Subject: Folding crop-spraying quadcopter, 22 litres

Hello,

We run spraying crews for rice and orchard growers and need a folding electric quadcopter that carries 22 litres (22 kg) of spray. We expect to take 400 a year.

Two people move it between fields in a covered pickup. Folded by hand, without tools and with its propellers on, it must fit 1.3 m long, 1.0 m wide and 0.95 m high. With battery and an empty tank it may weigh 37 kg at most.

It must take the packs we already own: 51.8 V, 22 Ah, 9 kg, 8 kW continuous. The pack's body is 238 x 85 x 220 mm, with a 250 x 89 x 45 mm head above it, a blade plug on one long side and a nose for a latch at one end. Hovering full must stay within those 8 kW. One charge must see a full tank sprayed out at 4 L/min with a quarter of the charge left. Some orchard work needs at least 7 L/min.

Fully loaded, the rotors must be able to lift 1.5 times the take-off weight, for gusts. Crews land on rough ground; nothing may come loose at a 3 g jolt. The filler opening must be at least 65 mm wide. Everything gets wet with pesticide and liquid fertiliser and is hosed down daily, at 0 to 40 °C.

Works cost should stay under 2,800 dollars without battery and hand controller. The builder is an ordinary drone factory with its own machining, printing, welding and assembly, and has suppliers for castings, forgings, composites, mouldings of all kinds, sheet work, profiles, springs, rubber, finishing and electronics.

Please send us your proposal.

# The design

**What 22 litres asks of four rotors**

1. *Weight.* I budget 30 kg dry with the battery, so 52 kg at take-off: 52 x 9.81 / 4 = 128 N a rotor. I size the drives for 132 N in hover and 225 N at peak.

2. *Rotor size.* The pack's 8 kW decides it. The rotors are 1,016 mm across (40 mm to the blade pivot plus a 468 mm blade, twice). At 132 N each needs about 5.3 N m at 3,200 rpm: 4 x 5.3 x 335 rad/s = 7.1 kW, or 7.9 kW at 90% drive efficiency. Rotors of 0.8 m would allow shorter arms, but hover power grows as one over the diameter: 1.27 times, about 10 kW. A 1,761 mm motor diagonal puts neighbouring axes 1,245 mm apart and leaves 229 mm between blade circles.

3. *Motor.* A 100 rpm/V outrunner turns at these speeds without a gearbox. It gives 5.5 N m continuously and 9 N m at peak. At 0.095 N m/A, hover takes 56 A of its 58 A; the speed controller is rated at 80 A and set to 4,200 rpm at most. Two 6001 bearings carry the rotor; 225 N of thrust is a tenth of one bearing's static rating.

**Where the liquid and the battery go**

4. *Tank through the middle.* Slung underneath, a tank of this shape would need legs about 0.19 m longer, and the folded machine would pass 0.95 m. So it drops through the frame and rests by two ledges on the side rails. The battery stands in front of it; pumps and distribution board sit behind.

5. *Holding the tank.* At 3 g upward a full tank of about 24.3 kg pulls with 715 N, or 180 N on each of four M5 screws from below. They enter brass inserts moulded into the ledges, so no hole reaches the liquid. A sleeve carries the clamping force past the rail's lower flange.

6. *Frame.* Two 40 x 30 x 3 channels and four 40 x 20 x 2 box members lie between 3 mm aluminium plates. A moulded carbon tub would be lighter, but needs hand lay-up that the price has no room for. Bending in a rail reaches about 95 N m at peak thrust; the roughly 2,600 mm³ left at the tank's screw holes see 37 MPa.

**Folding four arms past each other**

7. *Fold axes.* With upright hinges all arms would fold at one height, and the front and rear arms of a side would meet beside the body. I lean the axes by 19°. Front arms fold 127° back and down, rear arms 131° forward and up; their motors then lie about 0.33 and 0.66 m above the ground. The folded machine is about 1.14 x 0.84 x 0.82 m, with the front blades turned inward along their arms and the rear ones outward. Each folded tube snaps into a clip, and a 25 mm strap on the rail beside the clip is buckled round it.

8. *Lock.* Peak thrust puts 225 N x 0.57 m = 128 N m on a joint, 121 N m of it across the leaning face. From the upper edge to a bolt 40 mm under the axis is 65 mm, so the bolt sees 1.9 kN, or about 1.7 kN with the arm's weight taken off. A threaded collar could hold this, but takes turns and collects grit. I use a swing bolt and a cam lever that goes 6° past centre and leaves 2 kN of preload for 90 N on the paddle. A spring catch guards the lever.

9. *Tube.* Carbon, 40 x 37 mm. At the outermost cross-bolt holes the moment is 105 N m, about 72 MPa even if the socket took nothing. Carbon is spent here because long, slender tubes gain most from it.

10. *Blades.* They swing on sleeves, so they fold without tools. Each pulls with about 5.6 kN at peak thrust, so the nylon eye is moulded round an aluminium bush. A wave spring gives 0.4 N m of friction, against 0.15 N m from a blade's weight on a folded arm.

**Power and liquid through a hinge**

11. Two 10 AWG leads, a signal cable and an 8 mm hose pass the 23 mm bore of each hinge; three loose coils in the tube give the length that folding draws out. Main leads run in the rails.

12. Two 5 L/min pumps feed eight 1 L/min tips. The hoses use push-in fittings.

**Making 400 a year**

- Rails, members, brace, drop rods and rail sleeves: sawn from stock sections; all but the sleeves are then drilled or slotted.
- Plates, tray and hub plates: laser-cut; small threads are tapped afterwards. The pump bracket is also bent. Catches are cut from spring strip and formed.
- Hinge halves, motor saddles and clamp caps: sawn from their own extrusions, which carry lugs, ears and the clamps' tube seats; round ends, joint faces and holes are machined. Each hinge profile, turned end for end, serves both hands.
- Corner blocks, propeller hubs and lock levers: milled.
- Motor base, bell, flux ring, shaft, spacers, pins, blade bushes and leg sockets: turned. The flux ring is pressed and bonded, since the aluminium bell shrinks away from it in the cold.
- Skids: bent tube.
- Blades, arm clips, controller straps, rod feet, tees, guides, hood, filler cap and both covers: injection-moulded, with draft on most walls. The covers need costly tools, but get their shape and large openings in one shot.
- Tank: rotationally moulded HDPE, 4.5 mm thick, which suits one a machine and takes the inserts.
- Gasket and floor seals: die-cut. Rubber rod sleeves: cut from hose. Distribution board: made and varnished by a board supplier.
- Bought: carbon tubes, arm straps, stators, magnets, bearings, controllers, pumps, nozzles, radars, camera, radio, flight controller, connectors, fasteners.

**Assembly and service**

1. Press nuts into rails and floor; bolt rails, corner blocks, hinge bases and members between the plates.
2. Fit the distribution board, seals, pump bracket, battery socket, hood, guides, clips and arm straps.
3. Bolt on the landing gear.
4. Build each arm with its motor, draw in its lines and pin it to its base; then fit the lock.
5. Fit the electronics tray and covers.
6. Glue in the rail sleeves, lower the tank and screw it down.
7. Fit the propellers last, then the battery.

The tank lifts out after its cock is shut, its hose and sensor plug are pulled and four screws are out. The tray lifts off over the board. Pulling the battery isolates everything.

**Check against the brief**

The model that follows still lacks two things asked for below: lighter aluminium pieces, and arm straps sewn to their loops at mid-length. That holds up its release.

- 22 litres: about 22.4 L estimated; to be tested by filling.
- 37 kg dry: met, about 33 kg by a sum of the pieces, which is 3 kg over my budget.
- Folded size: met against 1.3 x 1.0 x 0.95 m, about 1.14 x 0.84 x 0.82 m with the blades set as above.
- Folding by hand without tools: met by calculation. A lever shuts with 90 N, its catch yields to 15 N, and the straps have cam buckles.
- Customer's pack: body and head fit, with 0.5 mm of play in the guides. The places of plug and latch nose are assumed and must be measured on a real pack.
- 8 kW in hover: missed at 33 kg dry, with about 8.2 kW for the rotors and 0.12 kW for the pumps. The 30 kg budget would need about 7.6 kW in all. Two kilograms must come out of the aluminium pieces, about 10 kg together, since 31 kg dry needs about 7.8 kW in all, to be measured in a full hover because the 90% drive efficiency is assumed; what each can spare has to be worked out, and the extra milling adds cost.
- Charge left: met. Even at full-tank power throughout, 5.5 min x 160 A = 14.7 Ah, which leaves 33%.
- 7 L/min: met by rating, 8 L/min.
- 1.5 times lift: met by the drives, 900 N / 540 N = 1.67 at 33 kg dry, for seconds only; the pack must then give about 350 A, against 154 A continuous. Its peak rating is to be asked of the customer, then tested.
- 3 g jolts: the tank screws hold by calculation, 180 N each against about 2 kN of preload; inserts, battery catch, arm locks and landing gear to be tested. Folded arms are held by their straps, by calculation: a clip alone holds about 70 N, and half a g sideways already pulls with 58 N, so 3 g pull with 6 x 58 N, about 350 N. The strap lies further from the hinge, where 350 N x 0.135 m / 0.18 m = 260 N are left, and pulls at 37° to the arm's path: 260 N / cos 37° = 330 N, of the 1 kN it is rated for.
- Filler opening: met, 73 mm inside the strainer's rim.
- Chemicals, washing and 0 to 40 °C: to be tested. HDPE, PP, FKM, stainless steel and anodising are chosen for it. Polyurethane hoses, acetal fittings and ABS covers are in doubt: they must survive a soak in the customer's products or be replaced.
- Cost: not costed; suppliers' prices have yet to be summed against the 2,800 dollars. Stock sections, extrusions, laser-cut plates and a single leg brace serve it.

Weak spots:

- Hover uses 96% of the motors' continuous torque. At 33 kg dry, as drawn, it is 98%, and about 8.2 kW for the rotors, over the pack's rating; the windings' heat at 40 °C has to be worked out.
- Four rotors can't spare one; a safe distance for people is still to be set.
- The blade's eye is estimated at 60 MPa at peak, and flutter at no lower than 4,700 rpm, below the 5,180 rpm that the motor could reach unloaded at 51.8 V. Both need a pull test and a spin test. So the speed controllers cap the rotors at 4,200 rpm: peak thrust needs 3,200 x √(225 / 132), about 4,180 rpm, and flutter then lies at least 12% above the cap.
- Only the rear legs are braced; a 3 g landing on one front leg needs a sum.
- There is no stop button; the hand controller disarms the motors. What they do when its link fails must be settled before release.
- An arm's strap is 350 mm long, and the blades pass about 220 mm from its loop. For flight the crew must wind it up and buckle it. Forgotten, it can reach them; sewn to its loop at mid-length, it would have ends of 175 mm, which fall short.

design.py (build123d, millimetres) builds the pieces and their assembly, and ends with product, the parts list, where each made piece names the folder of its shop programs. Its other words: bodies: what moves as one, the first standing still; joins: how the copies of a body hold; joints: a tree, each at 0 in the pose drawn; after: joints that move first; holds_by: the pair that keeps a setting, or hand, or load; stops: copies that meet at the end of a range; followers: pushed along until they touch; cables: drawn only; order: each copy with the way it comes from, and how far; show: about six seconds of the product at work; comes_out: pulls right out; beside: lies by the product; in_place: wound, tied or threaded where it sits; limbs: a latch, tab or flap that bends as part of its piece; carries: the load of its use; yearly: how many are made in a year; spec: the ratings, loads, sizes and flows of such a product; drives: what moves each axis; tools: tool points with their payload; balances: it walks, flies, swims or balances; tolerances: datums, sizes and fits that matter, by piece. Part 1 of 5:

FILE: design.py
"""Folding 22-litre crop-spraying quadcopter. The battery canopy is the front and points to -y."""

import functools
import math

from build123d import *


def sin(degrees):
    return math.sin(math.radians(degrees))


def cos(degrees):
    return math.cos(math.radians(degrees))


def tan(degrees):
    return math.tan(math.radians(degrees))


UP = (Align.CENTER, Align.CENTER, Align.MIN)
DOWN = (Align.CENTER, Align.CENTER, Align.MAX)
BOTH = (-1, 1)
CLEAR = {3: 3.4, 4: 4.5, 5: 5.5, 6: 6.6, 8: 9}  # ISO 273 clearance holes
CLOSE = {3: 3.1, 4: 4.1}  # holes for dowels and screws that clock a piece
PITCH = {3: 0.5, 4: 0.7, 5: 0.8, 6: 1, 8: 1.25}
CLINCH = {4: (5.4, 7.9, 2), 5: (6.4, 8.7, 2), 6: (8.7, 11, 4)}  # self-clinching nuts: hole, body, height
DRAFT = 1
LEAD_IN = 0.5
DOWEL_D, DOWEL_L, DOWEL_HOLE = 3, 10, 6  # ISO 2338, and the depth of its blind holes
CATCH_BEND, CATCH_FLARE, CATCH_PLAY = 4, 35, 0.3  # leaf catches; the bends' radius is in thicknesses

# Layout
WHEELBASE = 1761
MOTOR_XY = WHEELBASE / 2 * cos(45)
ARM_Z, ARM_ANGLE, ARM_LENGTH = 450, 40, 570  # the length runs from the hinge's face to the rotor axis
HINGE_ROLL, FRONT_FOLD, REAR_FOLD = 19, 127, 131
CORNERS = {"front left": (-1, -1), "front right": (1, -1), "rear left": (-1, 1), "rear right": (1, 1)}
HUB_ANGLES = (-52, -131, -133, -44)

# Frame
RAIL_X, RAIL_H, RAIL_W, RAIL_WALL, RAIL_L = 175, 40, 30, 3, 410
RAIL_BOLT_X, RAIL_BOLT_Y = 160, (134, 164, 194)
PLATE_T, PLATE_X, PLATE_END = 3, 174, 288
FLOOR_Z, DECK_Z = ARM_Z - RAIL_H / 2 - PLATE_T, ARM_Z + RAIL_H / 2 + PLATE_T
FRONT_START, REAR_START = 117, 107
MEMBER_W, MEMBER_WALL = 20, 2
CROSS_L, END_L, END_Y, MEMBER_BOLT_X = 286, 220, 277, (-96, -32, 32, 96)
BLOCK_L, BLOCK_NEAR, BLOCK_FAR, BLOCK_R = 32, -21, 50, 2
SPIGOT_SCREW, BLOCK_SCREW, LEG_BOLT, BLOCK_TAP, BLOCK_DOWEL_R = (-16, 0), (-26, 21), (-14, 37), 12, 20

# Hinge
HINGE_W, HINGE_H, HINGE_R, HINGE_BORE, BORE_EDGE = 47, 50, 6, 23, 1.5  # an XT90 plug passes the bore
BASE_L, SPIGOT_D, SPIGOT_PLAY = 18, 33, 0.04
PIVOT_Y, LUG_R, LUG_CHAMFER, LUG_GAP, KNUCKLE_H = 33, 8, 4.5, 27.6, 25  # the bushes' flanges leave 0.6, for the extrusions' tolerance
PIN_D, PIN_PLAY, PIN_HEAD_D, PIN_HEAD_H, PIN_END, PIN_GROOVE_D, PIN_CLIP_T = 6, 0.02, 10, 2, 3, 5, 0.7  # groove for DIN 6799 5
PIN_FLOAT = 0.4  # end play, for the extrusion's tolerance
BUSH_D, BUSH_L, BUSH_FLANGE_D, BUSH_FLANGE_T = 8, 9, 11, 1
FLANGE_L, BARREL_D, BARREL_L, SOCKET_D, SOCKET_L, SOCKET_FLOOR, GLUE_GAP = 14, 54, 48, 45, 110, 20, 0.1
SIDE_BOLT_X, TOP_BOLT_X = 72, 102
LATCH_X, LATCH_Z, EAR_W, EAR_R, CAM_SEAT = -9, -40, 26, 7, 5  # the base's and the socket's ears end so far under the swing bolt
EYE_W, EYE_D, EYE_BOLT_L, EYE_THREAD = 7, 14, 55, 18  # DIN 444 form B, M6

# Lock lever, from its pin
CAM_R, CAM_THROW, CAM_PAST, CAM_GAP = 10.5, 3, 6, 15  # shut, the cam stands 6 degrees past its centre
LEVER_PIN_D, LEVER_PIN_PLAY, LEVER_PIN_FLAT, LEVER_PIN_HOLE = 12, 0.05, 5, 6.2
LEVER_FORK, LEVER_HEEL_X, LEVER_HEEL_W, LEVER_L, LEVER_T, LEVER_RISE, LEVER_BLEND = 32, 37, 5, 67, 4, 3, 3.5
LEVER_CATCH_T, LEVER_CATCH_W, LEVER_CATCH_ROOT, LEVER_CATCH_SHELF, LEVER_CATCH_TAB = 0.6, 14, 6, 15.4, 17
CATCH_SEAT_Y, CATCH_SEAT_W = SOCKET_D / 2 - LEVER_CATCH_T, LEVER_CATCH_W + CATCH_PLAY  # a seat in the socket keeps the catch from turning
CAM_PRELOAD = 0.03  # the shut cam is drawn into its seat by what bolt and pins give at 2 kN
LEVER_X = FLANGE_L + CAM_R + CAM_THROW * cos(CAM_PAST) - CAM_PRELOAD

# Arm, from the rotor axis along the tube
TUBE_D, TUBE_WALL, TUBE_END = 40, 1.5, 54
SADDLE_L, SADDLE_W, SADDLE_TOP, CLAMP_GAP = 72, 58, 31, 1
CAP_LIP, CAP_NECK_W, CAP_PAD_W, CAP_BOTTOM = -15, 40, 28, -28
CLAMP_SCREWS = [(sx * 24, sy * 24.5) for sx in BOTH for sy in BOTH]
KEY_SCREW_X, KEY_SCREW_Z, LAMP_SCREW_X, LAMP_HOLE, SPOT_D, SPOT_DEPTH = (-31, 15), 7, 46, 3.2, 6.5, 0.3
MOTOR_DOWEL_X = 27
ESC_START, ESC_END, ESC_NECK, ESC_W, ESC_TOP, ESC_EAR_T = -168, -55, 6, 48, 50, 2
ESC_INLET_X, ESC_INLET_L, ESC_INLET_W, PHASE_PLUG_Z = -136, 26, 14, 27  # an XT90 plug passes the inlet
STRAP_X, STRAP_W, STRAP_T, STRAP_SCREW_Y, STRAP_LUG_T, STRAP_GAP = -161, 14, 2.5, 27.5, 4.5, 0.2
LAMP_D, LAMP_RING, LENS_D, LENS_H = 46, 4, 38, 8
HOSE_OUT_X, HOSE_SLOT, HOSE_KNEE_Z, HOSE_ANGLE = 46, 10, -46, 37
ROD_X, ROD_D, ROD_WALL, ROD_TOP, ROD_END, ROD_SLOT_Z, ROD_SLOT_L, ROD_SLOT_W = -8, 16, 1.5, -72, -170, -111, 32, 9
FOOT_L, FOOT_T, FOOT_SCREW, FOOT_CONE, FOOT_STUB, FOOT_WALL = 56, 3, 23, 19, 19, 2.2
SLEEVE_D, SLEEVE_L = 21, 46
NOZZLE_YAW, NOZZLE_Y, NOZZLE_Z, NOZZLE_SPLAY, NOZZLE_THREAD = 20, 19, -72, 12, 18

# Motor: heights above the tube's axis
MOTOR_D, MOTOR_BASE_T, MOTOR_FLAT_D, MOTOR_RIM = 105, 10, 78, 3
VENT_D, VENT_R = 15, 42
OUTLETS, AIR_OUTLET_D, AIR_OUTLET_Z = 18, 4, 78.5  # the bell draws air in at the base and throws it out here
BEARING_D, BEARING_BORE, BEARING_T, INNER_RING_D, BEARING_PRESS = 28, 12, 8, 17, 0.02  # 6001 in an N7 seat
LOWER_BEARING_Z, SPACER_L, CIRCLIP_T, CIRCLIP_D = 41, 20, 1.2, 29.4  # DIN 472 28
UPPER_BEARING_Z = LOWER_BEARING_Z + BEARING_T + SPACER_L
POST_D, POST_STEP_D, POST_TOP, POST_LIP_D = 36, 42, 79, 24
STATOR_Z, STATOR_D, STATOR_H, SLOTS, COIL_HEAD, MAGNETS = 52, 96, 20, 36, 5, 42
BELL_ROOF, BELL_TOP, BELL_BORE, BOSS_D, BOSS_TOP, BELL_CHAMFER = 81, 84, 98, 44, 87, 2
FLUX_Z, FLUX_TOP, FLUX_BORE, FLUX_PRESS = 42, 75.5, 101.4, 0.08  # the bell's steel skirt, which closes the magnets' flux
MAGNET_Z, MAGNET_H, MAGNET_BORE = 51.5, 21, 97
SHAFT_Z, SHAFT_HEAD_D, SHAFT_HEAD_H, SHAFT_PRESS, SHAFT_TAP = 41.5, 18, 4, 0.03, 13
RETAINER_T = 3

# Propeller
HUB_T, HUB_W, HUB_PCD, HUB_BLEND, PIVOT_R, TOP_PLATE_T, TOP_PLATE_W = 8, 30, 31, 12, 40, 3, 26
ROOT_D, ROOT_T, FRICTION_T, PIVOT_D, PIVOT_PLAY = 40, 16, 0.5, 14, 0.2
WAVE_D, WAVE_BORE, WAVE_T, WAVES, WAVE_GAP, WAVE_SINK, PIVOT_HOLE = 22, 16, 0.6, 3, 1.9, 0.15, 6.1  # a wave spring presses the friction washers
BLADE_Z = BOSS_TOP + HUB_T + FRICTION_T + ROOT_T / 2
TOP_PLATE_Z = BLADE_Z + ROOT_T / 2 + FRICTION_T + WAVE_GAP
# distance from the pivot, leading edge, trailing edge, pitch angle, thickness, thickness at the edges
BLADE_ROWS = [(4, 17.5, -17.5, 0, 15.6, 13), (22, 17.5, -19, 3, 13.6, 5.6), (42, 18, -30, 12, 10.4, 2), (62, 20, -41, 16, 7.7, 1),
              (90, 23, -49, 17, 6.5, 0.8), (125, 24, -52, 15, 6.4, 0.8), (175, 22, -45, 12, 6.4, 0.8), (240, 19, -37, 9, 6.2, 0.8),
              (310, 17, -32, 7, 5.4, 0.8), (380, 15, -27, 5.5, 4, 0.8), (430, 13, -23, 5, 3, 0.8), (452, 11, -18, 5, 2.4, 0.8),
              (463, 9, -11, 5, 2, 0.8), (468, 7, -4, 5, 1.6, 0.8)]
BLADE_BUSH_D, BUSH_KEY_W, BUSH_KEY_DEPTH, GATE_X = 28, 2, 0.5, -19.7  # the bush is moulded in; the gate lies on a flat of the eye
SLIT_W, SLIT_DRAFT, SLIT_SKIN, SLIT_RAMP = 2.4, 0.6, 2.8, 1  # slits under the root keep it from voids; they lie along the pull and grow shallow outward
SLITS = [(11.7, 11, 86), (3.9, 15, 90), (-3.9, 15, 82), (-11.7, 11, 54)]  # across, from, to
BLADE_NECK = 62  # the section is symmetric at the root, and an aerofoil from here on

# Landing gear
SKID_D, SKID_WALL, SKID_R, SKID_X, SKID_Y = 22, 1.5, 66, 223, 386
LEG_SOCKET_D, LEG_SOCKET_L, LEG_SOCKET_HEAD, LEG_CROSS_BOLT, LEG_PLAY = 28, 48, 20, 35, 0.1
BRACE_Z, BRACE_D, BRACE_GAP, TEE_WALL, TEE_L, TEE_BRANCH, TEE_BOLT, TEE_PAD_D = 256, 20, 15, 3, 44, 44, 32, 10

# Arm clips
CLIP_Y, CLIP_W, CLIP_T, CLIP_WEB, CLIP_R = 102, 12, 3.2, 3, 22.3
CLIP_JAW, CLIP_NECK, CLIP_HEEL, CLIP_LIP = 62, 200, 245, 275  # degrees round the seat from its mouth: the sprung jaw, the stalk and the fixed lip
CLIP_RIB, CLIP_RIB_SHIFT = 13, 9  # the rib tapers toward the tip, so that the jaw bends evenly
CLIP_OFFSET = {FRONT_FOLD: 0.2, REAR_FOLD: 1}  # a seat's centre lies so far outside its tube's, which then just touches
CLIP_FOOT_W, CLIP_FOOT_H, CLIP_FOOT_T, CLIP_SCREW, CLIP_SPINE_Y, CLIP_SPINE_T = 30, 36, 3.2, 9, 8, 2.5
LASH_Y, LASH_SCREW, LASH_PLATE, LASH_ROLL, LASH_DROP = 58, 20, (50, 12, 2), (25, 50, 12), 11  # the arm straps beside them: width, height and depth of loop and wound webbing

# Covers
COVER_X, SKIRT_Z, COVER_WALL, COVER_R = 178.4, 421, 2.5, 8
COVER_SCREW_Y, COVER_SCREW_Z, SKIRT_Y, NOTCH_Z = (156, 200), 462, 146, 485
CANOPY_ROWS = [(0, -299, 566), (35, -299, 565), (70, -298, 559), (105, -297, 550), (140, -296, 540), (175, -294, 533), (210, -292, 528)]  # x, nose, crown
CANOPY_APEX_Y, CANOPY_ARC, BROW_R, NOSE_LEAN = -150, 190, 18, 5
BAY = [(136, -100), (136, -229), (70, -229), (49, -258)]
SEAM_W, SEAM_DEPTH = 1.2, 0.5
CANOPY_RIB_X, CANOPY_RIB_T = 80, 1.2
STATUS_D, STATUS_RIM = 8, 1  # the status lamp and its lens in the nose
REAR_PLAN = [(COVER_X, 108), (COVER_X, 268), (141, 307), (55, 319)]
REAR_ROOF, REAR_CROWN, REAR_CORNER = [(60, 584), (200, 552), (360, 522)], 1100, 12
ANTENNA_X, ANTENNA_Y, ANTENNA_Z, PEDESTAL_D, PEDESTAL_DRAFT, ANTENNA_STUD = 143, 267, 544, 34, 6, 14

# Tank, about its own middle
TANK_Y, TANK_WALL, TANK_EDGE, TANK_BLEND, TANK_BOTTOM = -5, 4.5, 14, 4, 196
LEDGE_Z, LEDGE_R, SHOULDER_CHAMFER = ARM_Z + RAIL_H / 2, 6, 24
TANK_FRONT = [(40, TANK_BOTTOM), (130, 214), (138, LEDGE_Z), (183, LEDGE_Z), (181, 562), (132, 591)]  # half outlines
TANK_SIDE = [(10, TANK_BOTTOM - 12), (110, 218), (110, 562), (10, 612)]
FLUTE_X, FLUTE_Z, FLUTE_L, FLUTE_R, FLUTE_DEPTH = (-64, 0, 64), 310, 260, 32, 3  # they run out through the bottom edge
HANDLE_W, HANDLE_EDGE, HANDLE_TOP, HANDLE_BAR, HANDLE_X, HANDLE_END, HANDLE_FOOT = 36, 8, 632, 24, -92, 90, 72
GRIP_X, GRIP_L, GRIP_H = -22, 120, 20
CAP_X, CAP_Z, CAP_TILT, CAP_D, CAP_H, CAP_WALL, CAP_GRIPS = 133, 636, 30, 126, 26, 3, 12
NECK_D, NECK_L, NECK_EDGE, MOUTH_D = 104, 100, 6.5, 76
GASKET_T, GASKET_SQUEEZE, RECESS_D, RECESS_DEPTH, STRAINER_T = 5, 1.5, 82, 1.5, 1.3  # the strainer hangs in a recess inside the seal
NECK_PITCH, THREAD_R, THREAD_CREST, THREAD_ROOT, THREAD_FLANK, THREAD_PLAY = 6, 53.8, 1, 1.7, 15, 0.5  # crest and root from the pitch line, with room for 1% on the neck
THREAD_TOP, RELIEF_TOP, THREAD_LEAD = -15, -6, 2.8  # under the cap's face; the chamfer leads the neck in and blunts the first turn
GASKET_D, GASKET_BORE = NECK_D + 2, MOUTH_D + 2
NECK_DROP = CAP_WALL + GASKET_T - GASKET_SQUEEZE
VENT_HOLE, OUTLET_Y, OUTLET_D, OUTLET_Z, OUTLET_REACH, FLOAT_Y, FLOAT_D, FLOAT_HOLE, GROMMET_LIP = 8, 16, 22, 156, 32, -19, 16, 20, 2
COCK_D, COCK_PLAY, COCK_REACH, COCK_HANDLE, COCK_HANDLE_T, COCK_STOP_R = 14, 0.06, 11, 24, 6, 10
TANK_SCREW_X, TANK_SCREW_Y, TANK_SCREW_HOLE, RAIL_SLEEVE_D, RAIL_SLEEVE_L = 161, 50, 8, 10, 37.5  # from the frame's middle; the wide hole leaves room for the tank's shrinkage
INSERT_FLATS, INSERT_L, INSERT_THREAD, INSERT_WAIST_D, INSERT_WAIST_L = 12, 13, 11, 8, 4  # blind M5 inserts in the ledges
INSERT_COVER_R, INSERT_COVER_BLEND = 5, 1.5  # the wall over an insert, at its corners and its foot
TANK_WASHER_D, TANK_WASHER_BORE, TANK_WASHER_T = 15, 5.3, 1.2  # DIN 9021, M5

# Battery and its bay
BATTERY_Y, BATTERY_W, BATTERY_T, BATTERY_H, BATTERY_HEAD_W, BATTERY_HEAD_H = -182.5, 238, 85, 220, 250, 45
BATTERY_CORNER, BATTERY_CHAMFER = 18, 2
GUIDE_H, GUIDE_WALL, GUIDE_LEG, GUIDE_PLAY, GUIDE_MOUTH, GUIDE_RAMP = 19, 2, 18, 0.5, 3.5, 30  # it stands so high over and under the plates
GUIDE_LUG_L, GUIDE_LUG_W, GUIDE_LUG_T, GUIDE_SCREW = 16, 14, 2.5, (11, 28)
BAY_PLAY, GUIDE_ROOM = 1.5, 0.4
NOSE_X, NOSE_L, NOSE_W, NOSE_H, NOSE_Z = 126, 3, 14, 8, 40  # on the pack's head, for its catch
BATTERY_CATCH_T, BATTERY_CATCH_W, BATTERY_CATCH_TAB, CATCH_SILL, CATCH_TOE, CATCH_SCREW = 0.8, 28, 12, 4, 5, (136, 9)
PLUG_Y, PLUG_W, PLUG_T, PLUG_Z, PLUG_WINDOW, PLUG_SCREW_X = -243, 92, 22, 484, 60, 54
PLUG_BLADES, PLUG_PLUS_X, MAIN_Z = (-38, -28, -18, -8, 8, 18, 28, 38), 22.5, 12.5  # plus leads lie so far over the frame's middle, minus leads under it
HOOD_W, HOOD_TIP_W, HOOD_T, HOOD_H, HOOD_WALL, HOOD_LEAN = 88, 36, 28, 32, 2, 3
CAMERA_DROP, CAMERA_SCREW, CAMERA_LENS_D = 18, 10, 12  # in the hood
RADAR_Y, RADAR_W, RADAR_T, RADAR_H, RADAR_SCREW, RADAR_LEAD_Y, RADAR_HOLE = -268.5, 54, 22, 36, 34, -262, 7  # behind the canopy's nose
HANDLE_HOOK_X = 58
SPARE_BATTERY, CONTROLLER_AT = (438, -180), (188, -488)

# Pump bracket and what it carries
BRACKET_X, BRACKET_Y, BRACKET_FRONT, BRACKET_BOTTOM, BRACKET_T, BRACKET_R, BRACKET_FLANGE = 125, 228, 130, 290, 2, 2, 22
BRACKET_FLANGE_END, BRACKET_BOLT_X, BRACKET_BOLT_Y, WHIP_Y = 208, 138, (156, 198), 177
BRACKET_RELIEF, WINDOW_R = 6, 3
PUMP_X, PUMP_Y, PUMP_Z, PUMP_FEET, PUMP_PORT_X, PUMP_PORT = 64, 189, 340, (30, 33), 42, 42
METER_AT, METER_PORT, METER_FORK, FORK_Y, FORK_TOP = (-50, 172, OUTLET_Z), 30, 8, 7, 408
HOSE_D, HOSE_BORE, SUCTION_D, SUCTION_BORE, PUSH_IN, GRIP = 8, 6, 12, 9, 12, 0.04  # hoses, and how deep and tight their fittings take them
GROUND_RADAR_Z, GROUND_RADAR_SCREW = 298, 16

# Electronics
BOARD_Y, BOARD_W, BOARD_L, BOARD_T, BOARD_R, BOARD_POST, BOARD_HOLES = 188, 110, 112, 2, 3, 5, (47, 49)
BOARD_Z = FLOOR_Z + PLATE_T + BOARD_POST
ESC_PLUG_Y, PLUG_L, FEED_AT, FEED_HOLE = 28, 16, (-24, 186), 10
LUG_X, LUG_Y, LUG_H, BOOT_WALL = 8, (-26, -46), 11, 1.4  # two terminals for plus, two for minus
LUG_W, LUG_PINS, LUG_PITCH, LUG_PIN, LUG_HOLE, LUG_T, LUG_REACH, LUG_BARREL = 13, 5, 2.54, 1.13, 1.45, 2, 24, 9  # press-fit terminals, whose square pins cut into the plating, and their cable lugs
XT90, XT30, PHASE_PLUG = (21, 10, 20), (10, 5, 11), (30, 11, 20)  # width, height and length of the sockets
XT90_PITCH, XT90_MOUTH, XT90_PIN, XT30_PITCH, XT30_MOUTH, XT30_PIN = 10.9, 24.6, 3.8, 5, 14, 1.9
SOCKET_Z, SOCKET_W, SOCKET_DEPTH, SIGNAL_PLUG_L = 13, 5.5, 4, 8
FLOOR_WINDOW, HOSE_WINDOW, HATCH = (0, 255, 40, 12), (103, 189, 24, 32), (0, 195, 212, 136)  # x, y, width, length
SEAL_T, SEAL_LAP, PUMP_LEAD_X, HUB_PITCH = 2, 5, 96, 7.5
MAIN_D, LEAD_D, PHASE_D, PUMP_LEAD_D, SIGNAL_D = 8.5, 5.5, 4, 5, 3
TRAY_Y, TRAY_W, TRAY_L, TRAY_SCREWS = 182, 254, 120, [(118, 132), (118, 234)]  # it covers the hatch but for a gap for the cables
TRAY_Z = DECK_Z + PLATE_T
CONTROLLER_Y, HUB_Y, POWER_MODULE_AT, RADIO_AT, PAD_T = 146, 214, (-100, 176), (100, 176), 3
HUB_SCREW, MODULE_SCREW, RADIO_SCREW = 52, 34, 44


# ---------------------------------------------------------------- places

def axes(place):
    """The X, Y and Z directions of a place."""
    plane = Plane(place)
    return plane.x_dir, plane.y_dir, plane.z_dir


def at(place, x=0, y=0, z=0):
    return (place * Pos(x, y, z)).position


def both_sides(half):
    return [*half, *((-x, y) for x, y in half[::-1])]


OVER = Rot(180, 0, 0)
TIPS = [Location((sx * MOTOR_XY, sy * MOTOR_XY, ARM_Z), (0, 0, sy * (90 - sx * (90 - ARM_ANGLE)))) for sx, sy in CORNERS.values()]
HANDS = [-sx * sy for sx, sy in CORNERS.values()]  # the side of its arm on which each pivot lies
HINGES = [tip * Pos(-ARM_LENGTH, 0, 0) * Rot(-sx * HINGE_ROLL, 0, 0) for tip, (sx, _) in zip(TIPS, CORNERS.values())]
PIVOTS = [hinge * Pos(0, hand * PIVOT_Y, 0) for hinge, hand in zip(HINGES, HANDS)]
BLOCKS = [tip * Pos(-ARM_LENGTH - BASE_L, 0, 0) * Rot(90 + 90 * hand, 0, 0) for tip, hand in zip(TIPS, HANDS)]
HUBS = [Location(tip.position, (0, 0, angle)) for tip, angle in zip(TIPS, HUB_ANGLES)]
BLADES = [hub * Rot(0, 0, turn) * Pos(PIVOT_R, 0, BLADE_Z) for hub in HUBS for turn in (0, 180)]
NOZZLES = [tip * Location((ROD_X, 0, ROD_END), (0, 0, hand * (ARM_ANGLE - NOZZLE_YAW))) for tip, hand in zip(TIPS, HANDS)]
NOZZLE_OUTLETS = [Location((0, s * NOZZLE_Y, NOZZLE_Z), (s * NOZZLE_SPLAY, 0, 0)) for s in BOTH]
FILLER = Location((CAP_X, 0, CAP_Z), (0, CAP_TILT, 0))
TANK = Pos(0, TANK_Y, 0)


def on_block(x, y):
    """Where a point of the rear right corner block lies in plan."""
    point = at(BLOCKS[3], x, y)
    return point.X, point.Y


LEG_TOP = Vector(*on_block(*LEG_BOLT), FLOOR_Z)
LEG_KNEE = Vector(SKID_X, SKID_Y, SKID_D / 2)
LEG_WAY = (LEG_TOP - LEG_KNEE).normalized()
LEG_LEAN = LEG_WAY.get_angle(Vector(0, 0, 1))
BRACE_END = LEG_TOP - LEG_WAY * ((FLOOR_Z - BRACE_Z) / LEG_WAY.Z)
TEE_ANGLE = LEG_WAY.get_angle(Vector(-1, 0, 0))


def flipped(point, sx, sy):
    return Vector(sx * point.X, sy * point.Y, point.Z)


def leg_place(sx, sy):
    """Z up the leg, X toward the high side of the socket's sloping top."""
    way = flipped(LEG_WAY, sx, sy)
    return Plane(flipped(LEG_TOP, sx, sy), x_dir=way.cross(Vector(0, 0, 1)).cross(way) * -1, z_dir=way).location


def tee_place(sx, sy=1):
    """X along the brace, Z square to brace and leg, with the leg rising toward +Y."""
    inward = Vector(-sx, 0, 0)
    return Plane(flipped(BRACE_END, sx, sy), x_dir=inward, z_dir=inward.cross(flipped(LEG_WAY, sx, sy))).location


LEGS = [leg_place(sx, sy) for sx, sy in CORNERS.values()]
TEES = [tee_place(sx) for sx in BOTH]


def folded_tube(fold):
    """Where a folded tube passes its clip, seen from the rail's web, and the angle from which it comes."""
    arm = PIVOTS[3] * Rot(0, 0, HANDS[3] * fold) * Pos(0, -HANDS[3] * PIVOT_Y, 0)
    along, across, _ = axes(arm)
    point = arm.position + along * ((CLIP_Y - arm.position.Y) / along.Y)
    return point.X - RAIL_X, point.Z - ARM_Z, math.degrees(math.atan(across.Z / across.X))


CLIPS = [Plane((sx * RAIL_X, sy * CLIP_Y, ARM_Z), x_dir=(sx, 0, 0), z_dir=(0, -sx * sy, 0)).location for sx, sy in CORNERS.values()]
LASHES = [Plane((sx * RAIL_X, sy * LASH_Y, ARM_Z), x_dir=(0, sx, 0), z_dir=(sx, 0, 0)).location for sx, sy in CORNERS.values()]  # Y is up


# ---------------------------------------------------------------- frame

def bore(d, places, depth=None):
    """Holes along Z of each place: right through, or that deep on each side of it."""
    with Locations(*places):
        Cylinder(d / 2, 2 * (depth or 500), mode=Mode.SUBTRACT)


ALONG_X, ALONG_Y = Rot(0, 90, 0), Rot(-90, 0, 0)
RAIL_HOLES = [(RAIL_X - RAIL_BOLT_X, s * y) for s in BOTH for y in RAIL_BOLT_Y]
RAIL_CLIP_HOLES = [(s * y + side * reach, 0) for y, reach in ((CLIP_Y, CLIP_SCREW), (LASH_Y, LASH_SCREW)) for s in BOTH for side in BOTH]
RAIL_COVER_HOLES = [(s * y, COVER_SCREW_Z - ARM_Z) for s in BOTH for y in COVER_SCREW_Y]
RAIL_TANK_HOLES = [Pos(RAIL_X - TANK_SCREW_X, s * TANK_SCREW_Y, 0) for s in BOTH]
RAIL_SLEEVE_HOLE, RAIL_SLEEVE_SEATS = RAIL_SLEEVE_D + GLUE_GAP, [place * OVER * Pos(0, 0, RAIL_H / 2) for place in RAIL_TANK_HOLES]


def make_side_rail():
    with BuildPart() as rail:
        with BuildSketch(Plane.XZ):
            Rectangle(RAIL_W, RAIL_H, align=(Align.MIN, Align.CENTER))
            with Locations((RAIL_WALL, 0)):
                Rectangle(RAIL_W, RAIL_H - 2 * RAIL_WALL, align=(Align.MIN, Align.CENTER), mode=Mode.SUBTRACT)
        extrude(amount=RAIL_L / 2, both=True)
        bore(CLINCH[5][0], RAIL_HOLES)
        bore(CLINCH[4][0], [Pos(0, y, z) * ALONG_X for y, z in RAIL_CLIP_HOLES], RAIL_WALL)
        bore(3, [Pos(0, y, z) * ALONG_X for y, z in RAIL_COVER_HOLES], RAIL_WALL)
        bore(TANK_SCREW_HOLE, RAIL_TANK_HOLES)
        bore(RAIL_SLEEVE_HOLE, RAIL_SLEEVE_SEATS, RAIL_WALL)
        for seat in RAIL_SLEEVE_SEATS:
            countersink(seat, RAIL_SLEEVE_HOLE + 2 * LEAD_IN)
    return rail.part


def make_rail_sleeve():
    """It passes the rail's lower flange and butts on the upper one, which the tank screw clamps through it; it keeps the cables off the screw."""
    return ring(RAIL_SLEEVE_D, TANK_SCREW_HOLE, RAIL_SLEEVE_L)


def member(length):
    with BuildPart() as tube:
        with BuildSketch(Plane.YZ):
            Rectangle(MEMBER_W, RAIL_H)
            Rectangle(MEMBER_W - 2 * MEMBER_WALL, RAIL_H - 2 * MEMBER_WALL, mode=Mode.SUBTRACT)
        extrude(amount=length / 2, both=True)
        bore(CLEAR[4], [(x, 0) for x in MEMBER_BOLT_X])
    return tube.part


def make_cross_member():
    return member(CROSS_L)


def make_end_member():
    with BuildPart() as tube:
        add(member(END_L))
        bore(STATUS_D, [ALONG_Y])
    return tube.part


def pairs(*points):
    return [(s * x, y) for x, y in points for s in BOTH]


def around(points):
    return [(sx * x, sy * y) for sx, sy in CORNERS.values() for x, y in points]


def frame_plate(start, windows, holes):
    """A plate of the frame's end that lies toward +y."""
    corner = [on_block(-BLOCK_L / 2, BLOCK_NEAR), on_block(0, BLOCK_NEAR), on_block(0, BLOCK_FAR + 4)]
    with BuildPart() as plate:
        with BuildSketch() as outline:
            Polygon(*both_sides([(PLATE_X, start), (PLATE_X, corner[0][1]), *corner[1:], (corner[2][0] - 12, PLATE_END)]), align=None)
            fillet(outline.vertices(), PLATE_T)
            for x, y, width, length in windows:
                with Locations((x, y)):
                    RectangleRounded(width, length, PLATE_T, mode=Mode.SUBTRACT)
        extrude(amount=PLATE_T)
        bore(CLEAR[5], pairs(*((RAIL_BOLT_X, y) for y in RAIL_BOLT_Y), on_block(*SPIGOT_SCREW), on_block(*BLOCK_SCREW)))
        bore(CLEAR[8], pairs(on_block(*LEG_BOLT)))
        bore(CLEAR[4], [(x, y) for x in MEMBER_BOLT_X for y in (start + MEMBER_W / 2, END_Y)])
        for d, points in holes:
            bore(d, points)
    return plate.part


GUIDE_X = BATTERY_W / 2 + GUIDE_PLAY
FRONT_TAPS = [*pairs(*((GUIDE_X + GUIDE_SCREW[0], s * GUIDE_SCREW[1] - BATTERY_Y) for s in BOTH), (PLUG_SCREW_X, -PLUG_Y), (RADAR_SCREW, -RADAR_LEAD_Y)),
              *((-CATCH_SCREW[0], s * CATCH_SCREW[1] - BATTERY_Y) for s in BOTH)]
POSTS = pairs(*((BOARD_HOLES[0], BOARD_Y + s * BOARD_HOLES[1]) for s in BOTH))
BRACKET_BOLTS = pairs(*((BRACKET_BOLT_X, y) for y in BRACKET_BOLT_Y))
WHIPS = pairs((BRACKET_BOLT_X, WHIP_Y))
DECK_TAPS = pairs(*TRAY_SCREWS)
TRAY_TAPS = [*pairs((HUB_SCREW, HUB_Y)), *((x, y + s * reach) for (x, y), reach in ((POWER_MODULE_AT, MODULE_SCREW), (RADIO_AT, RADIO_SCREW)) for s in BOTH)]
POST_SHANK, WHIP_STUD, WHIP_STUD_L = 4.2, 6, 10


def make_front_plate():
    wall = GUIDE_WALL + GUIDE_ROOM
    ends = [(s * (GUIDE_X + wall - GUIDE_LEG / 2 - PLATE_T), -BATTERY_Y, GUIDE_LEG + 2 * PLATE_T, BATTERY_T + 2 * (GUIDE_PLAY + wall)) for s in BOTH]
    windows = [(0, -BATTERY_Y, BATTERY_W, BATTERY_T + 2 * BAY_PLAY), *ends, (0, -PLUG_Y, PLUG_WINDOW + 1, PLUG_T + 1)]
    return frame_plate(FRONT_START, windows, [(3, FRONT_TAPS), (RADAR_HOLE, [(0, -RADAR_LEAD_Y)])])


def make_rear_floor():
    windows = [FLOOR_WINDOW, *((s * HOSE_WINDOW[0], *HOSE_WINDOW[1:]) for s in BOTH)]
    return frame_plate(REAR_START, windows, [(POST_SHANK, POSTS), (CLINCH[4][0], BRACKET_BOLTS), (CLINCH[6][0], WHIPS)])


def make_deck():
    return frame_plate(REAR_START, [HATCH], [(3, DECK_TAPS), (FEED_HOLE, WHIPS)])


def make_tray():
    with BuildPart() as tray:
        with BuildSketch():
            with Locations((0, TRAY_Y)):
                RectangleRounded(TRAY_W, TRAY_L, 2 * PLATE_T)
        extrude(amount=PLATE_T)
        bore(CLEAR[3], DECK_TAPS)
        bore(3, TRAY_TAPS)
        bore(FEED_HOLE, [FEED_AT])
    return tray.part


BLOCK_DOWELS = [(BLOCK_DOWEL_R * cos(HINGE_ROLL), s * BLOCK_DOWEL_R * sin(HINGE_ROLL)) for s in BOTH]  # y, z; a hinge's dowel takes the one that gives its roll


def make_corner_block():
    with BuildPart() as block:
        with BuildSketch():
            with Locations((-BLOCK_L / 2, (BLOCK_NEAR + BLOCK_FAR) / 2)):
                RectangleRounded(BLOCK_L, BLOCK_FAR - BLOCK_NEAR, BLOCK_R)
        extrude(amount=RAIL_H / 2, both=True)
        bore(SPIGOT_D, [ALONG_X])
        chamfer([e for e in block.edges().group_by(Axis.X)[-1] if e.geom_type == GeomType.CIRCLE], LEAD_IN)
        bore(CLEAR[5], [SPIGOT_SCREW])
        bore(CLEAR[8], [LEG_BOLT])
        bore(CLOSE[3], [Pos(0, y, z) * ALONG_X for y, z in BLOCK_DOWELS], DOWEL_HOLE)
        bore(4.2, [BLOCK_SCREW])
        bore(5, [(*BLOCK_SCREW, s * RAIL_H / 2) for s in BOTH], BLOCK_TAP)
    return block.part


# ---------------------------------------------------------------- hinges

def hinge_section(hand, lugs, ear, slot):
    """The profile of a hinge half, across the arm: lugs for the pin at one side, slotted ears for the swing bolt below."""
    with BuildSketch() as section:
        RectangleRounded(HINGE_W, HINGE_H, HINGE_R)
        for low, high in lugs:
            with Locations((hand * (PIVOT_Y + LUG_R) / 2, (low + high) / 2)):
                Rectangle(PIVOT_Y + LUG_R, high - low)
        with Locations((0, (LATCH_Z - ear) / 2)):
            Rectangle(EAR_W, ear - LATCH_Z)
        width, top = slot
        with Locations((0, top - HINGE_H / 2)):
            SlotOverall(HINGE_H, width, rotation=90, mode=Mode.SUBTRACT)
        tips = [v for v in section.vertices() if v.Y < LATCH_Z or abs(v.X) > PIVOT_Y]
        fillet(tips, 1)
        Circle(HINGE_BORE / 2, mode=Mode.SUBTRACT)
    return section.sketch


def base_section(hand):
    return hinge_section(hand, [(LUG_GAP / 2, HINGE_H / 2), (-HINGE_H / 2, -LUG_GAP / 2)], EAR_R, (EYE_W + 0.4, -HINGE_H / 2))


def socket_section(hand):
    return hinge_section(hand, [(-KNUCKLE_H / 2, KNUCKLE_H / 2)], CAM_SEAT, (CLEAR[6], LATCH_Z + CLEAR[6] / 2))


def joint_face(hand, way):
    """Takes away all that lies past the joint's face but the lugs, whose ends are chamfered to swing."""
    near, far, flat = PIVOT_Y - LUG_R, PIVOT_Y + LUG_R, LUG_R - LUG_CHAMFER
    outline = [(0, -HINGE_W), (0, near), (flat, near), (LUG_R, near + LUG_CHAMFER), (LUG_R, far - LUG_CHAMFER), (flat - 1, far + 1), (2 * LUG_R, far + 1), (2 * LUG_R, -HINGE_W)]
    with BuildSketch() as waste:
        Polygon(*[(way * x, hand * y) for x, y in outline][::way * hand], align=None)
    extrude(waste.sketch, amount=HINGE_H, both=True, mode=Mode.SUBTRACT)
    countersink(Rot(0, 90 * way, 0), HINGE_BORE + 2 * BORE_EDGE)


def countersink(place, d):
    """A 90 degree cone that enters against the Z of a place."""
    with Locations(place):
        Cone(d / 4, d / 2, d / 4, align=DOWN, mode=Mode.SUBTRACT)


def turned_along_x(outline, mode):
    with BuildSketch() as half:
        Polygon(*outline, align=None)
    revolve(half.sketch, Axis.X, mode=mode)


SPIGOT_R = (SPIGOT_D - SPIGOT_PLAY) / 2
SPIGOT_OUTLINE = [(-BASE_L - BLOCK_L, SPIGOT_R - 1), (-BASE_L - BLOCK_L + 1, SPIGOT_R), (-BASE_L, SPIGOT_R), (-BASE_L, HINGE_H)]
SPIGOT_TAPS = [Pos(SPIGOT_SCREW[0] - BASE_L, 0, 0) * Rot(s * HINGE_ROLL, 0, 0) for s in BOTH]
SOCKET_R = (TUBE_D + GLUE_GAP) / 2
SOCKET_OUTLINE = [(SOCKET_L, SOCKET_D / 2 - LEAD_IN), (SOCKET_L - LEAD_IN, SOCKET_D / 2), (BARREL_L, SOCKET_D / 2), (BARREL_L, BARREL_D / 2 - 1), (BARREL_L - 1, BARREL_D / 2), (FLANGE_L, BARREL_D / 2), (FLANGE_L, HINGE_H)]
SOCKET_BORE = [(SOCKET_L, SOCKET_R + LEAD_IN), (SOCKET_L - LEAD_IN, SOCKET_R), (SOCKET_FLOOR, SOCKET_R), (SOCKET_FLOOR, HINGE_BORE / 2 + BORE_EDGE), (SOCKET_FLOOR - BORE_EDGE, HINGE_BORE / 2)]
CROSS_BOLTS = [Pos(SIDE_BOLT_X, 0, 0) * ALONG_Y, Pos(TOP_BOLT_X, 0, 0)]


def base_dowel(hand):
    """Z points into the corner block."""
    return Pos(-BASE_L, -hand * BLOCK_DOWEL_R, 0) * ALONG_X * OVER


def catch_seat(hand):
    """X points out of the socket, on the pivot's side."""
    return Location((SIDE_BOLT_X, hand * CATCH_SEAT_Y, 0), (0, 0, 90 * hand))


def hinge_base(hand):
    with BuildPart() as base:
        extrude(Plane.YZ.offset(-BASE_L - BLOCK_L) * base_section(hand), amount=BLOCK_L + BASE_L + LUG_R + 1, dir=(1, 0, 0))
        turned_along_x([*SPIGOT_OUTLINE, (-BASE_L - BLOCK_L, HINGE_H)], Mode.SUBTRACT)
        joint_face(hand, 1)
        countersink(Pos(-BASE_L - BLOCK_L, 0, 0) * ALONG_X * OVER, HINGE_BORE + 2 * BORE_EDGE)
        bore(PIN_D, [(0, hand * PIVOT_Y), Pos(LATCH_X, 0, LATCH_Z) * ALONG_Y])
        bore(5, SPIGOT_TAPS)
        bore(DOWEL_D, [base_dowel(hand)], DOWEL_HOLE)
    return base.part


def hinge_socket(hand):
    with BuildPart() as socket:
        extrude(Plane.YZ.offset(-LUG_R - 1) * socket_section(hand), amount=SOCKET_L + LUG_R + 1, dir=(1, 0, 0))
        turned_along_x([*SOCKET_OUTLINE, (SOCKET_L, HINGE_H)], Mode.SUBTRACT)
        turned_along_x([*SOCKET_BORE, (SOCKET_FLOOR - BORE_EDGE, 0), (SOCKET_L, 0)], Mode.SUBTRACT)
        joint_face(hand, -1)
        bore(BUSH_D, [(0, hand * PIVOT_Y)])
        with Locations(catch_seat(hand)):
            Box(2 * LEVER_CATCH_T, CATCH_SEAT_W, SOCKET_D, align=(Align.MIN, Align.CENTER, Align.CENTER), mode=Mode.SUBTRACT)
        bore(CLOSE[4], CROSS_BOLTS)
    return socket.part


def make_left_hand_base():
    return hinge_base(1)


def make_right_hand_base():
    return hinge_base(-1)


def make_left_hand_socket():
    return hinge_socket(1)


def make_right_hand_socket():
    return hinge_socket(-1)


def revolved(outline, mode=Mode.ADD):
    """Turns an outline of (radius, z) about Z."""
    with BuildSketch(Plane.XZ) as half:
        Polygon(*outline, align=None)
    revolve(half.sketch, Axis.Z, mode=mode)


def ring(outside, inside, height, edge=0):
    with BuildPart() as part:
        Cylinder(outside / 2, height, align=UP)
        bore(inside, [(0, 0)])
        if edge:
            chamfer(part.edges().filter_by(GeomType.CIRCLE).group_by(SortBy.RADIUS)[-1], edge)
    return part.part


def pin_groove(grip):
    return -grip - PIN_CLIP_T - 0.1, -grip


def clevis_pin(grip):
    with BuildPart() as pin:
        Cylinder(PIN_HEAD_D / 2, PIN_HEAD_H, align=UP)
        Cylinder((PIN_D - PIN_PLAY) / 2, grip + PIN_END, align=DOWN)
        chamfer(pin.edges().group_by(Axis.Z)[0] + pin.edges().group_by(Axis.Z)[-1], LEAD_IN)
        low, high = pin_groove(grip)
        revolved([(PIN_GROOVE_D / 2, low), (PIN_D, low), (PIN_D, high), (PIN_GROOVE_D / 2, high)], Mode.SUBTRACT)
    return pin.part


HINGE_GRIP, LATCH_GRIP = HINGE_H + PIN_FLOAT, EAR_W + PIN_FLOAT


def make_hinge_pin():
    return clevis_pin(HINGE_GRIP)


def make_latch_pin():
    return clevis_pin(LATCH_GRIP)


def lever_section():
    """A round cam off the pin's centre, a heel that stops on the socket, and a paddle."""
    centre = Vector(-CAM_THROW, 0).rotate(Axis.Z, CAM_PAST)
    heel, left, right = -LATCH_Z - SOCKET_D / 2, LEVER_HEEL_X - LEVER_HEEL_W / 2, LEVER_HEEL_X + LEVER_HEEL_W / 2
    low, high = LEVER_RISE - LEVER_T / 2, LEVER_RISE + LEVER_T / 2
    with BuildSketch() as section:
        Polygon((0, 2 - CAM_R), (right, low), (LEVER_L, low), (LEVER_L, high), (right, high), (right, heel), (left, heel), (left, high), (0, high), align=None)
        with Locations(centre):
            Circle(CAM_R)
        fillet([v for v in section.vertices() if v.Y < heel and v.X < LEVER_L], LEVER_BLEND)
        fillet(section.vertices().group_by(Axis.Y)[-1] + section.vertices().group_by(Axis.X)[-1], 1)
    return section.sketch


def make_lock_lever():
    """The stop nut is set so that 90 N on the paddle shut it, which leaves 2 kN in the swing bolt; peak thrust pulls with 1.7."""
    with BuildPart() as lever:
        extrude(Plane.XZ * lever_section(), amount=EAR_W / 2, both=True)
        bore(LEVER_PIN_D, [ALONG_Y])
        with BuildSketch():
            SlotOverall(2 * LEVER_FORK, CAM_GAP)
        extrude(amount=2 * CAM_R, both=True, mode=Mode.SUBTRACT)
    return lever.part


def make_lever_pin():
    """The swing bolt passes through it along X, and its nut bears on the flat."""
    with BuildPart() as pin:
        Cylinder((LEVER_PIN_D - LEVER_PIN_PLAY) / 2, EAR_W)
        chamfer(pin.edges().filter_by(GeomType.CIRCLE), LEAD_IN)
        with Locations((LEVER_PIN_FLAT, 0, 0)):
            Box(LEVER_PIN_D, LEVER_PIN_D, CAM_GAP, align=(Align.MIN, Align.CENTER, Align.CENTER), mode=Mode.SUBTRACT)
        bore(LEVER_PIN_HOLE, [ALONG_X])
    return pin.part


def leaf_catch(thick, width, corners):
    """Spring strip along a middle line in XZ. Its flared end leads in what it catches, and is the thumb's tab."""
    with BuildSketch(Plane.XZ) as side:
        with BuildLine():
            FilletPolyline(*corners, radius=(CATCH_BEND + 0.5) * thick)
        trace(line_width=thick)
    extrude(side.sketch, amount=width / 2, both=True)


SHELF_Z = LATCH_Z + LEVER_RISE - LEVER_T / 2 - CATCH_PLAY - LEVER_CATCH_T / 2
LEVER_CATCH = [(LEVER_CATCH_T / 2, LEVER_CATCH_ROOT), (LEVER_CATCH_T / 2, SHELF_Z), (-LEVER_CATCH_SHELF, SHELF_Z),
               (LEVER_CATCH_TAB * sin(CATCH_FLARE) - LEVER_CATCH_SHELF, SHELF_Z - LEVER_CATCH_TAB * cos(CATCH_FLARE))]


def make_lever_catch():
    """It hangs from the socket's side bolt and snaps under the shut lever; 15 N on its tab let the lever go."""
    with BuildPart() as catch:
        leaf_catch(LEVER_CATCH_T, LEVER_CATCH_W, LEVER_CATCH)
        bore(CLOSE[4], [ALONG_X])
    return catch.part


def make_hinge_bush():
    with BuildPart() as bush:
        Cylinder(BUSH_FLANGE_D / 2, BUSH_FLANGE_T, align=UP)
        Cylinder((BUSH_D + GRIP) / 2, BUSH_L, align=DOWN)
        bore(PIN_D + 0.04, [(0, 0)])
    return bush.part


def make_swing_bolt():
    with BuildPart() as bolt:
        Cylinder(3, EYE_BOLT_L, align=UP)
        chamfer(bolt.edges().group_by(Axis.Z)[-1], LEAD_IN)
        Cylinder(EYE_D / 2, EYE_W, rotation=(90, 0, 0))
        bore(PIN_D + 0.08, [ALONG_Y])
    return bolt.part


def clip_seat(fold):
    """X points out of the clip's mouth."""
    x, y, angle = folded_tube(fold)
    return Location((x, y), angle) * Pos(CLIP_OFFSET[fold], 0)


def arm_clip(fold):
    """Its seat is wider than the tube, which crosses it at a slope. It holds about 70 N when moist, at a strain under 1.2%; a folded arm pulls with 58 at half a g sideways."""
    seat, middle = clip_seat(fold), CLIP_R + CLIP_T / 2
    with BuildPart() as clip:
        with BuildSketch():
            SlotArc(CenterArc((0, 0), middle, CLIP_JAW, CLIP_LIP - CLIP_JAW).moved(seat), CLIP_T)
            root, back = Vector(CLIP_FOOT_T / 2, CLIP_SPINE_Y), at(seat * Rot(0, 0, CLIP_NECK), middle)
            SlotCenterPoint((root + back) / 2, back, CLIP_SPINE_T)
        extrude(amount=CLIP_W / 2, both=True, taper=DRAFT)
        with BuildSketch() as web:
            neck = [at(seat * Rot(0, 0, angle), middle) for angle in (CLIP_HEEL, CLIP_NECK)]
            Polygon((CLIP_FOOT_T / 2, 1 - CLIP_FOOT_H / 2), *((p.X, p.Y) for p in neck), (CLIP_FOOT_T + 1, CLIP_FOOT_H / 2 - 1), (CLIP_FOOT_T / 2, CLIP_FOOT_H / 2 - 1), align=None)
            with Locations(seat * Pos(-CLIP_RIB_SHIFT, 0)):
                Circle(middle + CLIP_RIB)
            with Locations(seat):
                Circle(middle, mode=Mode.SUBTRACT)
                Polygon((0, 0), *((3 * middle * cos(angle), 3 * middle * sin(angle)) for angle in (CLIP_LIP, 0, CLIP_JAW)), align=None, mode=Mode.SUBTRACT)
            fillet(web.edges().filter_by(GeomType.CIRCLE).group_by(SortBy.RADIUS)[-1].vertices(), CLIP_RIB / 3)
        extrude(amount=CLIP_WEB / 2, both=True)
        with BuildSketch():
            Rectangle(2 * CLIP_FOOT_T, CLIP_FOOT_H)
        extrude(amount=CLIP_FOOT_W / 2, both=True, taper=DRAFT)
        split(bisect_by=Plane.YZ)
        bore(CLEAR[4], [Pos(0, 0, s * CLIP_SCREW) * ALONG_X for s in BOTH], CLIP_FOOT_T + 1)
    return clip.part

def make_front_clip():
    return arm_clip(FRONT_FOLD)


def make_rear_clip():
    return arm_clip(REAR_FOLD)


def make_arm_strap():
    """Drawn wound up on its loop, as it flies. Buckled round the folded tube, it takes about 330 N at 3 g sideways."""
    with BuildPart() as strap:
        add(rounded_box(*LASH_PLATE, 5))
        with Locations((0, -LASH_DROP, 0)):
            add(rounded_box(*LASH_ROLL, 4))
        bore(CLEAR[4], pairs((LASH_SCREW, 0)))
    return strap.part


# ---------------------------------------------------------------- arms

def arm_tube(roll):
    start = SOCKET_FLOOR - ARM_LENGTH
    with BuildPart() as tube:
        with BuildSketch(Plane.YZ.offset(start)):
            Circle(TUBE_D / 2)
            Circle(TUBE_D / 2 - TUBE_WALL, mode=Mode.SUBTRACT)
        extrude(amount=TUBE_END - start)
        bore(CLOSE[4], [Pos(-ARM_LENGTH, 0, 0) * Rot(roll, 0, 0) * bolt for bolt in CROSS_BOLTS])
        bore(CLOSE[3], [Pos(x, 0, KEY_SCREW_Z) * ALONG_Y for x in KEY_SCREW_X])
        bore(LAMP_HOLE, [Pos(LAMP_SCREW_X, 0, 0) * ALONG_Y])
        bore(SPOT_D, [Pos(LAMP_SCREW_X, s * TUBE_D / 2, 0) * ALONG_Y for s in BOTH], SPOT_DEPTH)  # flat seats for the heads
        with BuildSketch():
            with Locations((ESC_INLET_X, 0)):
                SlotOverall(ESC_INLET_L, ESC_INLET_W)
        extrude(amount=TUBE_D, mode=Mode.SUBTRACT)
        bore(HOSE_SLOT, [(HOSE_OUT_X, 0, -TUBE_D / 2)], TUBE_D / 4)
    return tube.part


def make_left_arm_tube():
    return arm_tube(HINGE_ROLL)


def make_right_arm_tube():
    return arm_tube(-HINGE_ROLL)


def clamp_section(half):
    with BuildSketch() as section:
        Polygon(*both_sides(half), align=None)
        fillet(section.vertices(), 1)
        Circle(TUBE_D / 2, mode=Mode.SUBTRACT)
    return section.sketch


def saddle_section():
    return clamp_section([(SADDLE_W / 2, CLAMP_GAP / 2), (SADDLE_W / 2, SADDLE_TOP)])


def cap_section():
    return clamp_section([(CAP_PAD_W / 2, CAP_BOTTOM), (CAP_NECK_W / 2, CAP_LIP), (SADDLE_W / 2, CAP_LIP), (SADDLE_W / 2, -CLAMP_GAP / 2)])


MOTOR_DOWELS = pairs((MOTOR_DOWEL_X, 0))


def make_motor_saddle():
    with BuildPart() as saddle:
        extrude(Plane.YZ * saddle_section(), amount=SADDLE_L / 2, both=True)
        bore(CLEAR[4], CLAMP_SCREWS)
        bore(3, [Pos(x, 0, KEY_SCREW_Z) * ALONG_Y for x in KEY_SCREW_X])
        bore(DOWEL_D, [(*point, SADDLE_TOP) for point in MOTOR_DOWELS], DOWEL_HOLE)
    return saddle.part


FOOT_SCREWS = [(ROD_X + s * FOOT_SCREW, 0) for s in BOTH]


def make_clamp_cap():
    with BuildPart() as cap:
        extrude(Plane.YZ * cap_section(), amount=SADDLE_L / 2, both=True)
        bore(CLEAR[4], CLAMP_SCREWS)
        bore(3, FOOT_SCREWS)
    return cap.part


PHASE_SOCKET = Pos(ESC_END - ESC_NECK, 0, PHASE_PLUG_Z) * ALONG_X
ESC_EAR_Y = SADDLE_W / 2 + 0.1


def make_speed_controller():
    """A strap holds its inner end, and the saddle's key screws hold the ears at its outer end."""
    length, middle, base = ESC_END - ESC_START, (ESC_START + ESC_END) / 2, 13
    with BuildPart() as esc:
        with Locations((middle - ESC_NECK / 2, 0, base)):
            Box(length - ESC_NECK, ESC_W, ESC_TOP - base, align=UP)
        fillet(esc.edges().group_by(Axis.Z)[-1], 6)
        with Locations((ESC_END - ESC_NECK, 0, PHASE_PLUG_Z + PHASE_PLUG[1] / 2 + 1)):
            Box(2 * ESC_NECK, ESC_W - 12, 4.5, align=UP)
        with Locations((STRAP_X, 0, STRAP_GAP / 2)):
            Box(STRAP_W, 2 * STRAP_SCREW_Y + 8, 14, align=UP)
        root, eye = ESC_END - ESC_NECK, KEY_SCREW_X[0]
        with BuildSketch(Plane.XZ) as ear:
            Polygon((root - 14, base), (root, KEY_SCREW_Z - 5), (eye + 5, KEY_SCREW_Z - 5), (eye + 5, KEY_SCREW_Z + 5), (root, base + 8), (root - 14, base + 8), align=None)
            fillet(ear.vertices().group_by(Axis.X)[-1], 4)
        extrude(amount=ESC_EAR_Y + ESC_EAR_T, both=True)
        with Locations((root, 0, 0)):
            Box(length, 2 * ESC_EAR_Y, ESC_TOP, align=(Align.MIN, Align.CENTER, Align.CENTER), mode=Mode.SUBTRACT)
        bore(CLEAR[3], [Pos(eye, 0, KEY_SCREW_Z) * ALONG_Y])
        with Locations((middle + 12, 0, ESC_TOP)), GridLocations(0, 5, 1, 7):
            Box(66, 2.4, 5, mode=Mode.SUBTRACT)
        with Locations(*((middle + 2, s * ESC_W / 2, z) for s in BOTH for z in (24, 30, 36))):
            Box(84, 2, 2, mode=Mode.SUBTRACT)
        with Locations((ESC_START + 20, 0, ESC_TOP - 1)):
            Box(26, 32, 2.5, align=UP)
        bore(TUBE_D, [ALONG_X])
        with BuildSketch(Plane.XY.offset(TUBE_D / 2 - 3)):
            with Locations((ESC_INLET_X, 0)):
                SlotOverall(ESC_INLET_L - 0.4, ESC_INLET_W - 0.4)
        extrude(amount=6)
        bore(3, [(STRAP_X, s * STRAP_SCREW_Y) for s in BOTH], 10)
        extrude(PHASE_SOCKET * keyed_section(*PHASE_PLUG[:2], PHASE_PLUG[1] / 8), amount=PHASE_PLUG[2] / 2, dir=(-1, 0, 0), mode=Mode.SUBTRACT)
    return esc.part


def make_controller_strap():
    """Its lugs seat on the controller once it grips the tube. Its ends lean by the draft toward the mould's parting at its flat face."""
    top, outer, reach = -STRAP_GAP / 2, TUBE_D / 2 + STRAP_T, STRAP_SCREW_Y + 4.5
    with BuildPart() as strap:
        with BuildSketch(Plane.YZ) as band:
            Circle(outer)
            with Locations((0, top - STRAP_LUG_T / 2)):
                Rectangle(2 * reach, STRAP_LUG_T)
            fillet([v for v in band.vertices() if abs(v.X) < outer and v.Y < -STRAP_LUG_T], STRAP_T)
            Circle(TUBE_D / 2, mode=Mode.SUBTRACT)
        extrude(amount=STRAP_W, both=True)
        with BuildSketch(Plane.XY.offset(top)):
            RectangleRounded(STRAP_W, 2 * reach - 0.5, 3)
        extrude(amount=-TUBE_D, taper=DRAFT, mode=Mode.INTERSECT)
        bore(CLEAR[3], [(0, s * STRAP_SCREW_Y) for s in BOTH])
    return strap.part


LAMP_PORT = Pos(-4.5, -6.8, -SOCKET_DEPTH) * OVER


def make_lamp():
    plug = TUBE_D / 2 - TUBE_WALL - 0.1
    with BuildPart() as lamp:
        revolved([(0, 0), (plug - 6, 0), (plug - 6, -13), (plug - 1, -13), (plug, -12), (plug, 0), (LAMP_D / 2, 0), (LAMP_D / 2, LAMP_RING - 1), (LAMP_D / 2 - 1, LAMP_RING), (0, LAMP_RING)])
        with Locations((plug, 0, 0)):
            Box(2 * plug, HOSE_SLOT + 1, 14, align=DOWN, mode=Mode.SUBTRACT)
        with Locations(LAMP_PORT):
            Cylinder(SOCKET_W, SOCKET_DEPTH, align=DOWN)
        signal_socket(LAMP_PORT)
        bore(3, [Pos(0, 0, LAMP_SCREW_X - TUBE_END) * ALONG_Y])
    return lamp.part


def make_lamp_lens():
    with BuildPart() as lens:
        Cylinder(LENS_D / 2, LENS_H, align=UP)
        fillet(lens.edges().group_by(Axis.Z)[-1], LENS_H - 2)
        with Locations((0, 0, LENS_H)):
            Cone(4, 7, 3, align=DOWN, mode=Mode.SUBTRACT)
    return lens.part


def foot_body(inset):
    stub = ROD_D / 2 - inset
    with BuildPart() as body:
        with BuildSketch(Plane.XY.offset(inset and 1)):
            Ellipse(19 - inset, CAP_PAD_W / 2 - 0.5 - inset)
        with BuildSketch(Plane.XY.offset(inset - FOOT_CONE)):
            Ellipse(SLEEVE_D / 2 + 0.01 - inset, SLEEVE_D / 2 - inset)
        loft()
        with Locations((0, 0, inset - FOOT_CONE)):
            Cone(stub - FOOT_STUB * tan(DRAFT / 2), stub, FOOT_STUB, align=DOWN)
    return body.part


def make_rod_foot():
    with BuildPart() as foot:
        with BuildSketch():
            RectangleRounded(FOOT_L, CAP_PAD_W, 8)
        extrude(amount=-FOOT_T, taper=DRAFT)
        add(foot_body(0))
        add(foot_body(FOOT_WALL), mode=Mode.SUBTRACT)
        bore(CLEAR[3], [(s * FOOT_SCREW, 0) for s in BOTH])
    return foot.part


def make_rod_sleeve():
    return ring(SLEEVE_D, ROD_D, SLEEVE_L)


def make_drop_rod():
    with BuildPart() as rod:
        add(ring(ROD_D, ROD_D - 2 * ROD_WALL, ROD_TOP - ROD_END))
        with BuildSketch(Plane.YZ):
            with Locations((0, ROD_SLOT_Z - ROD_END)):
                SlotOverall(ROD_SLOT_L, ROD_SLOT_W, rotation=90)
        extrude(amount=ROD_D, mode=Mode.SUBTRACT)
    return rod.part


NOZZLE_CLAMP = Pos(14, 0, 12) * ALONG_Y
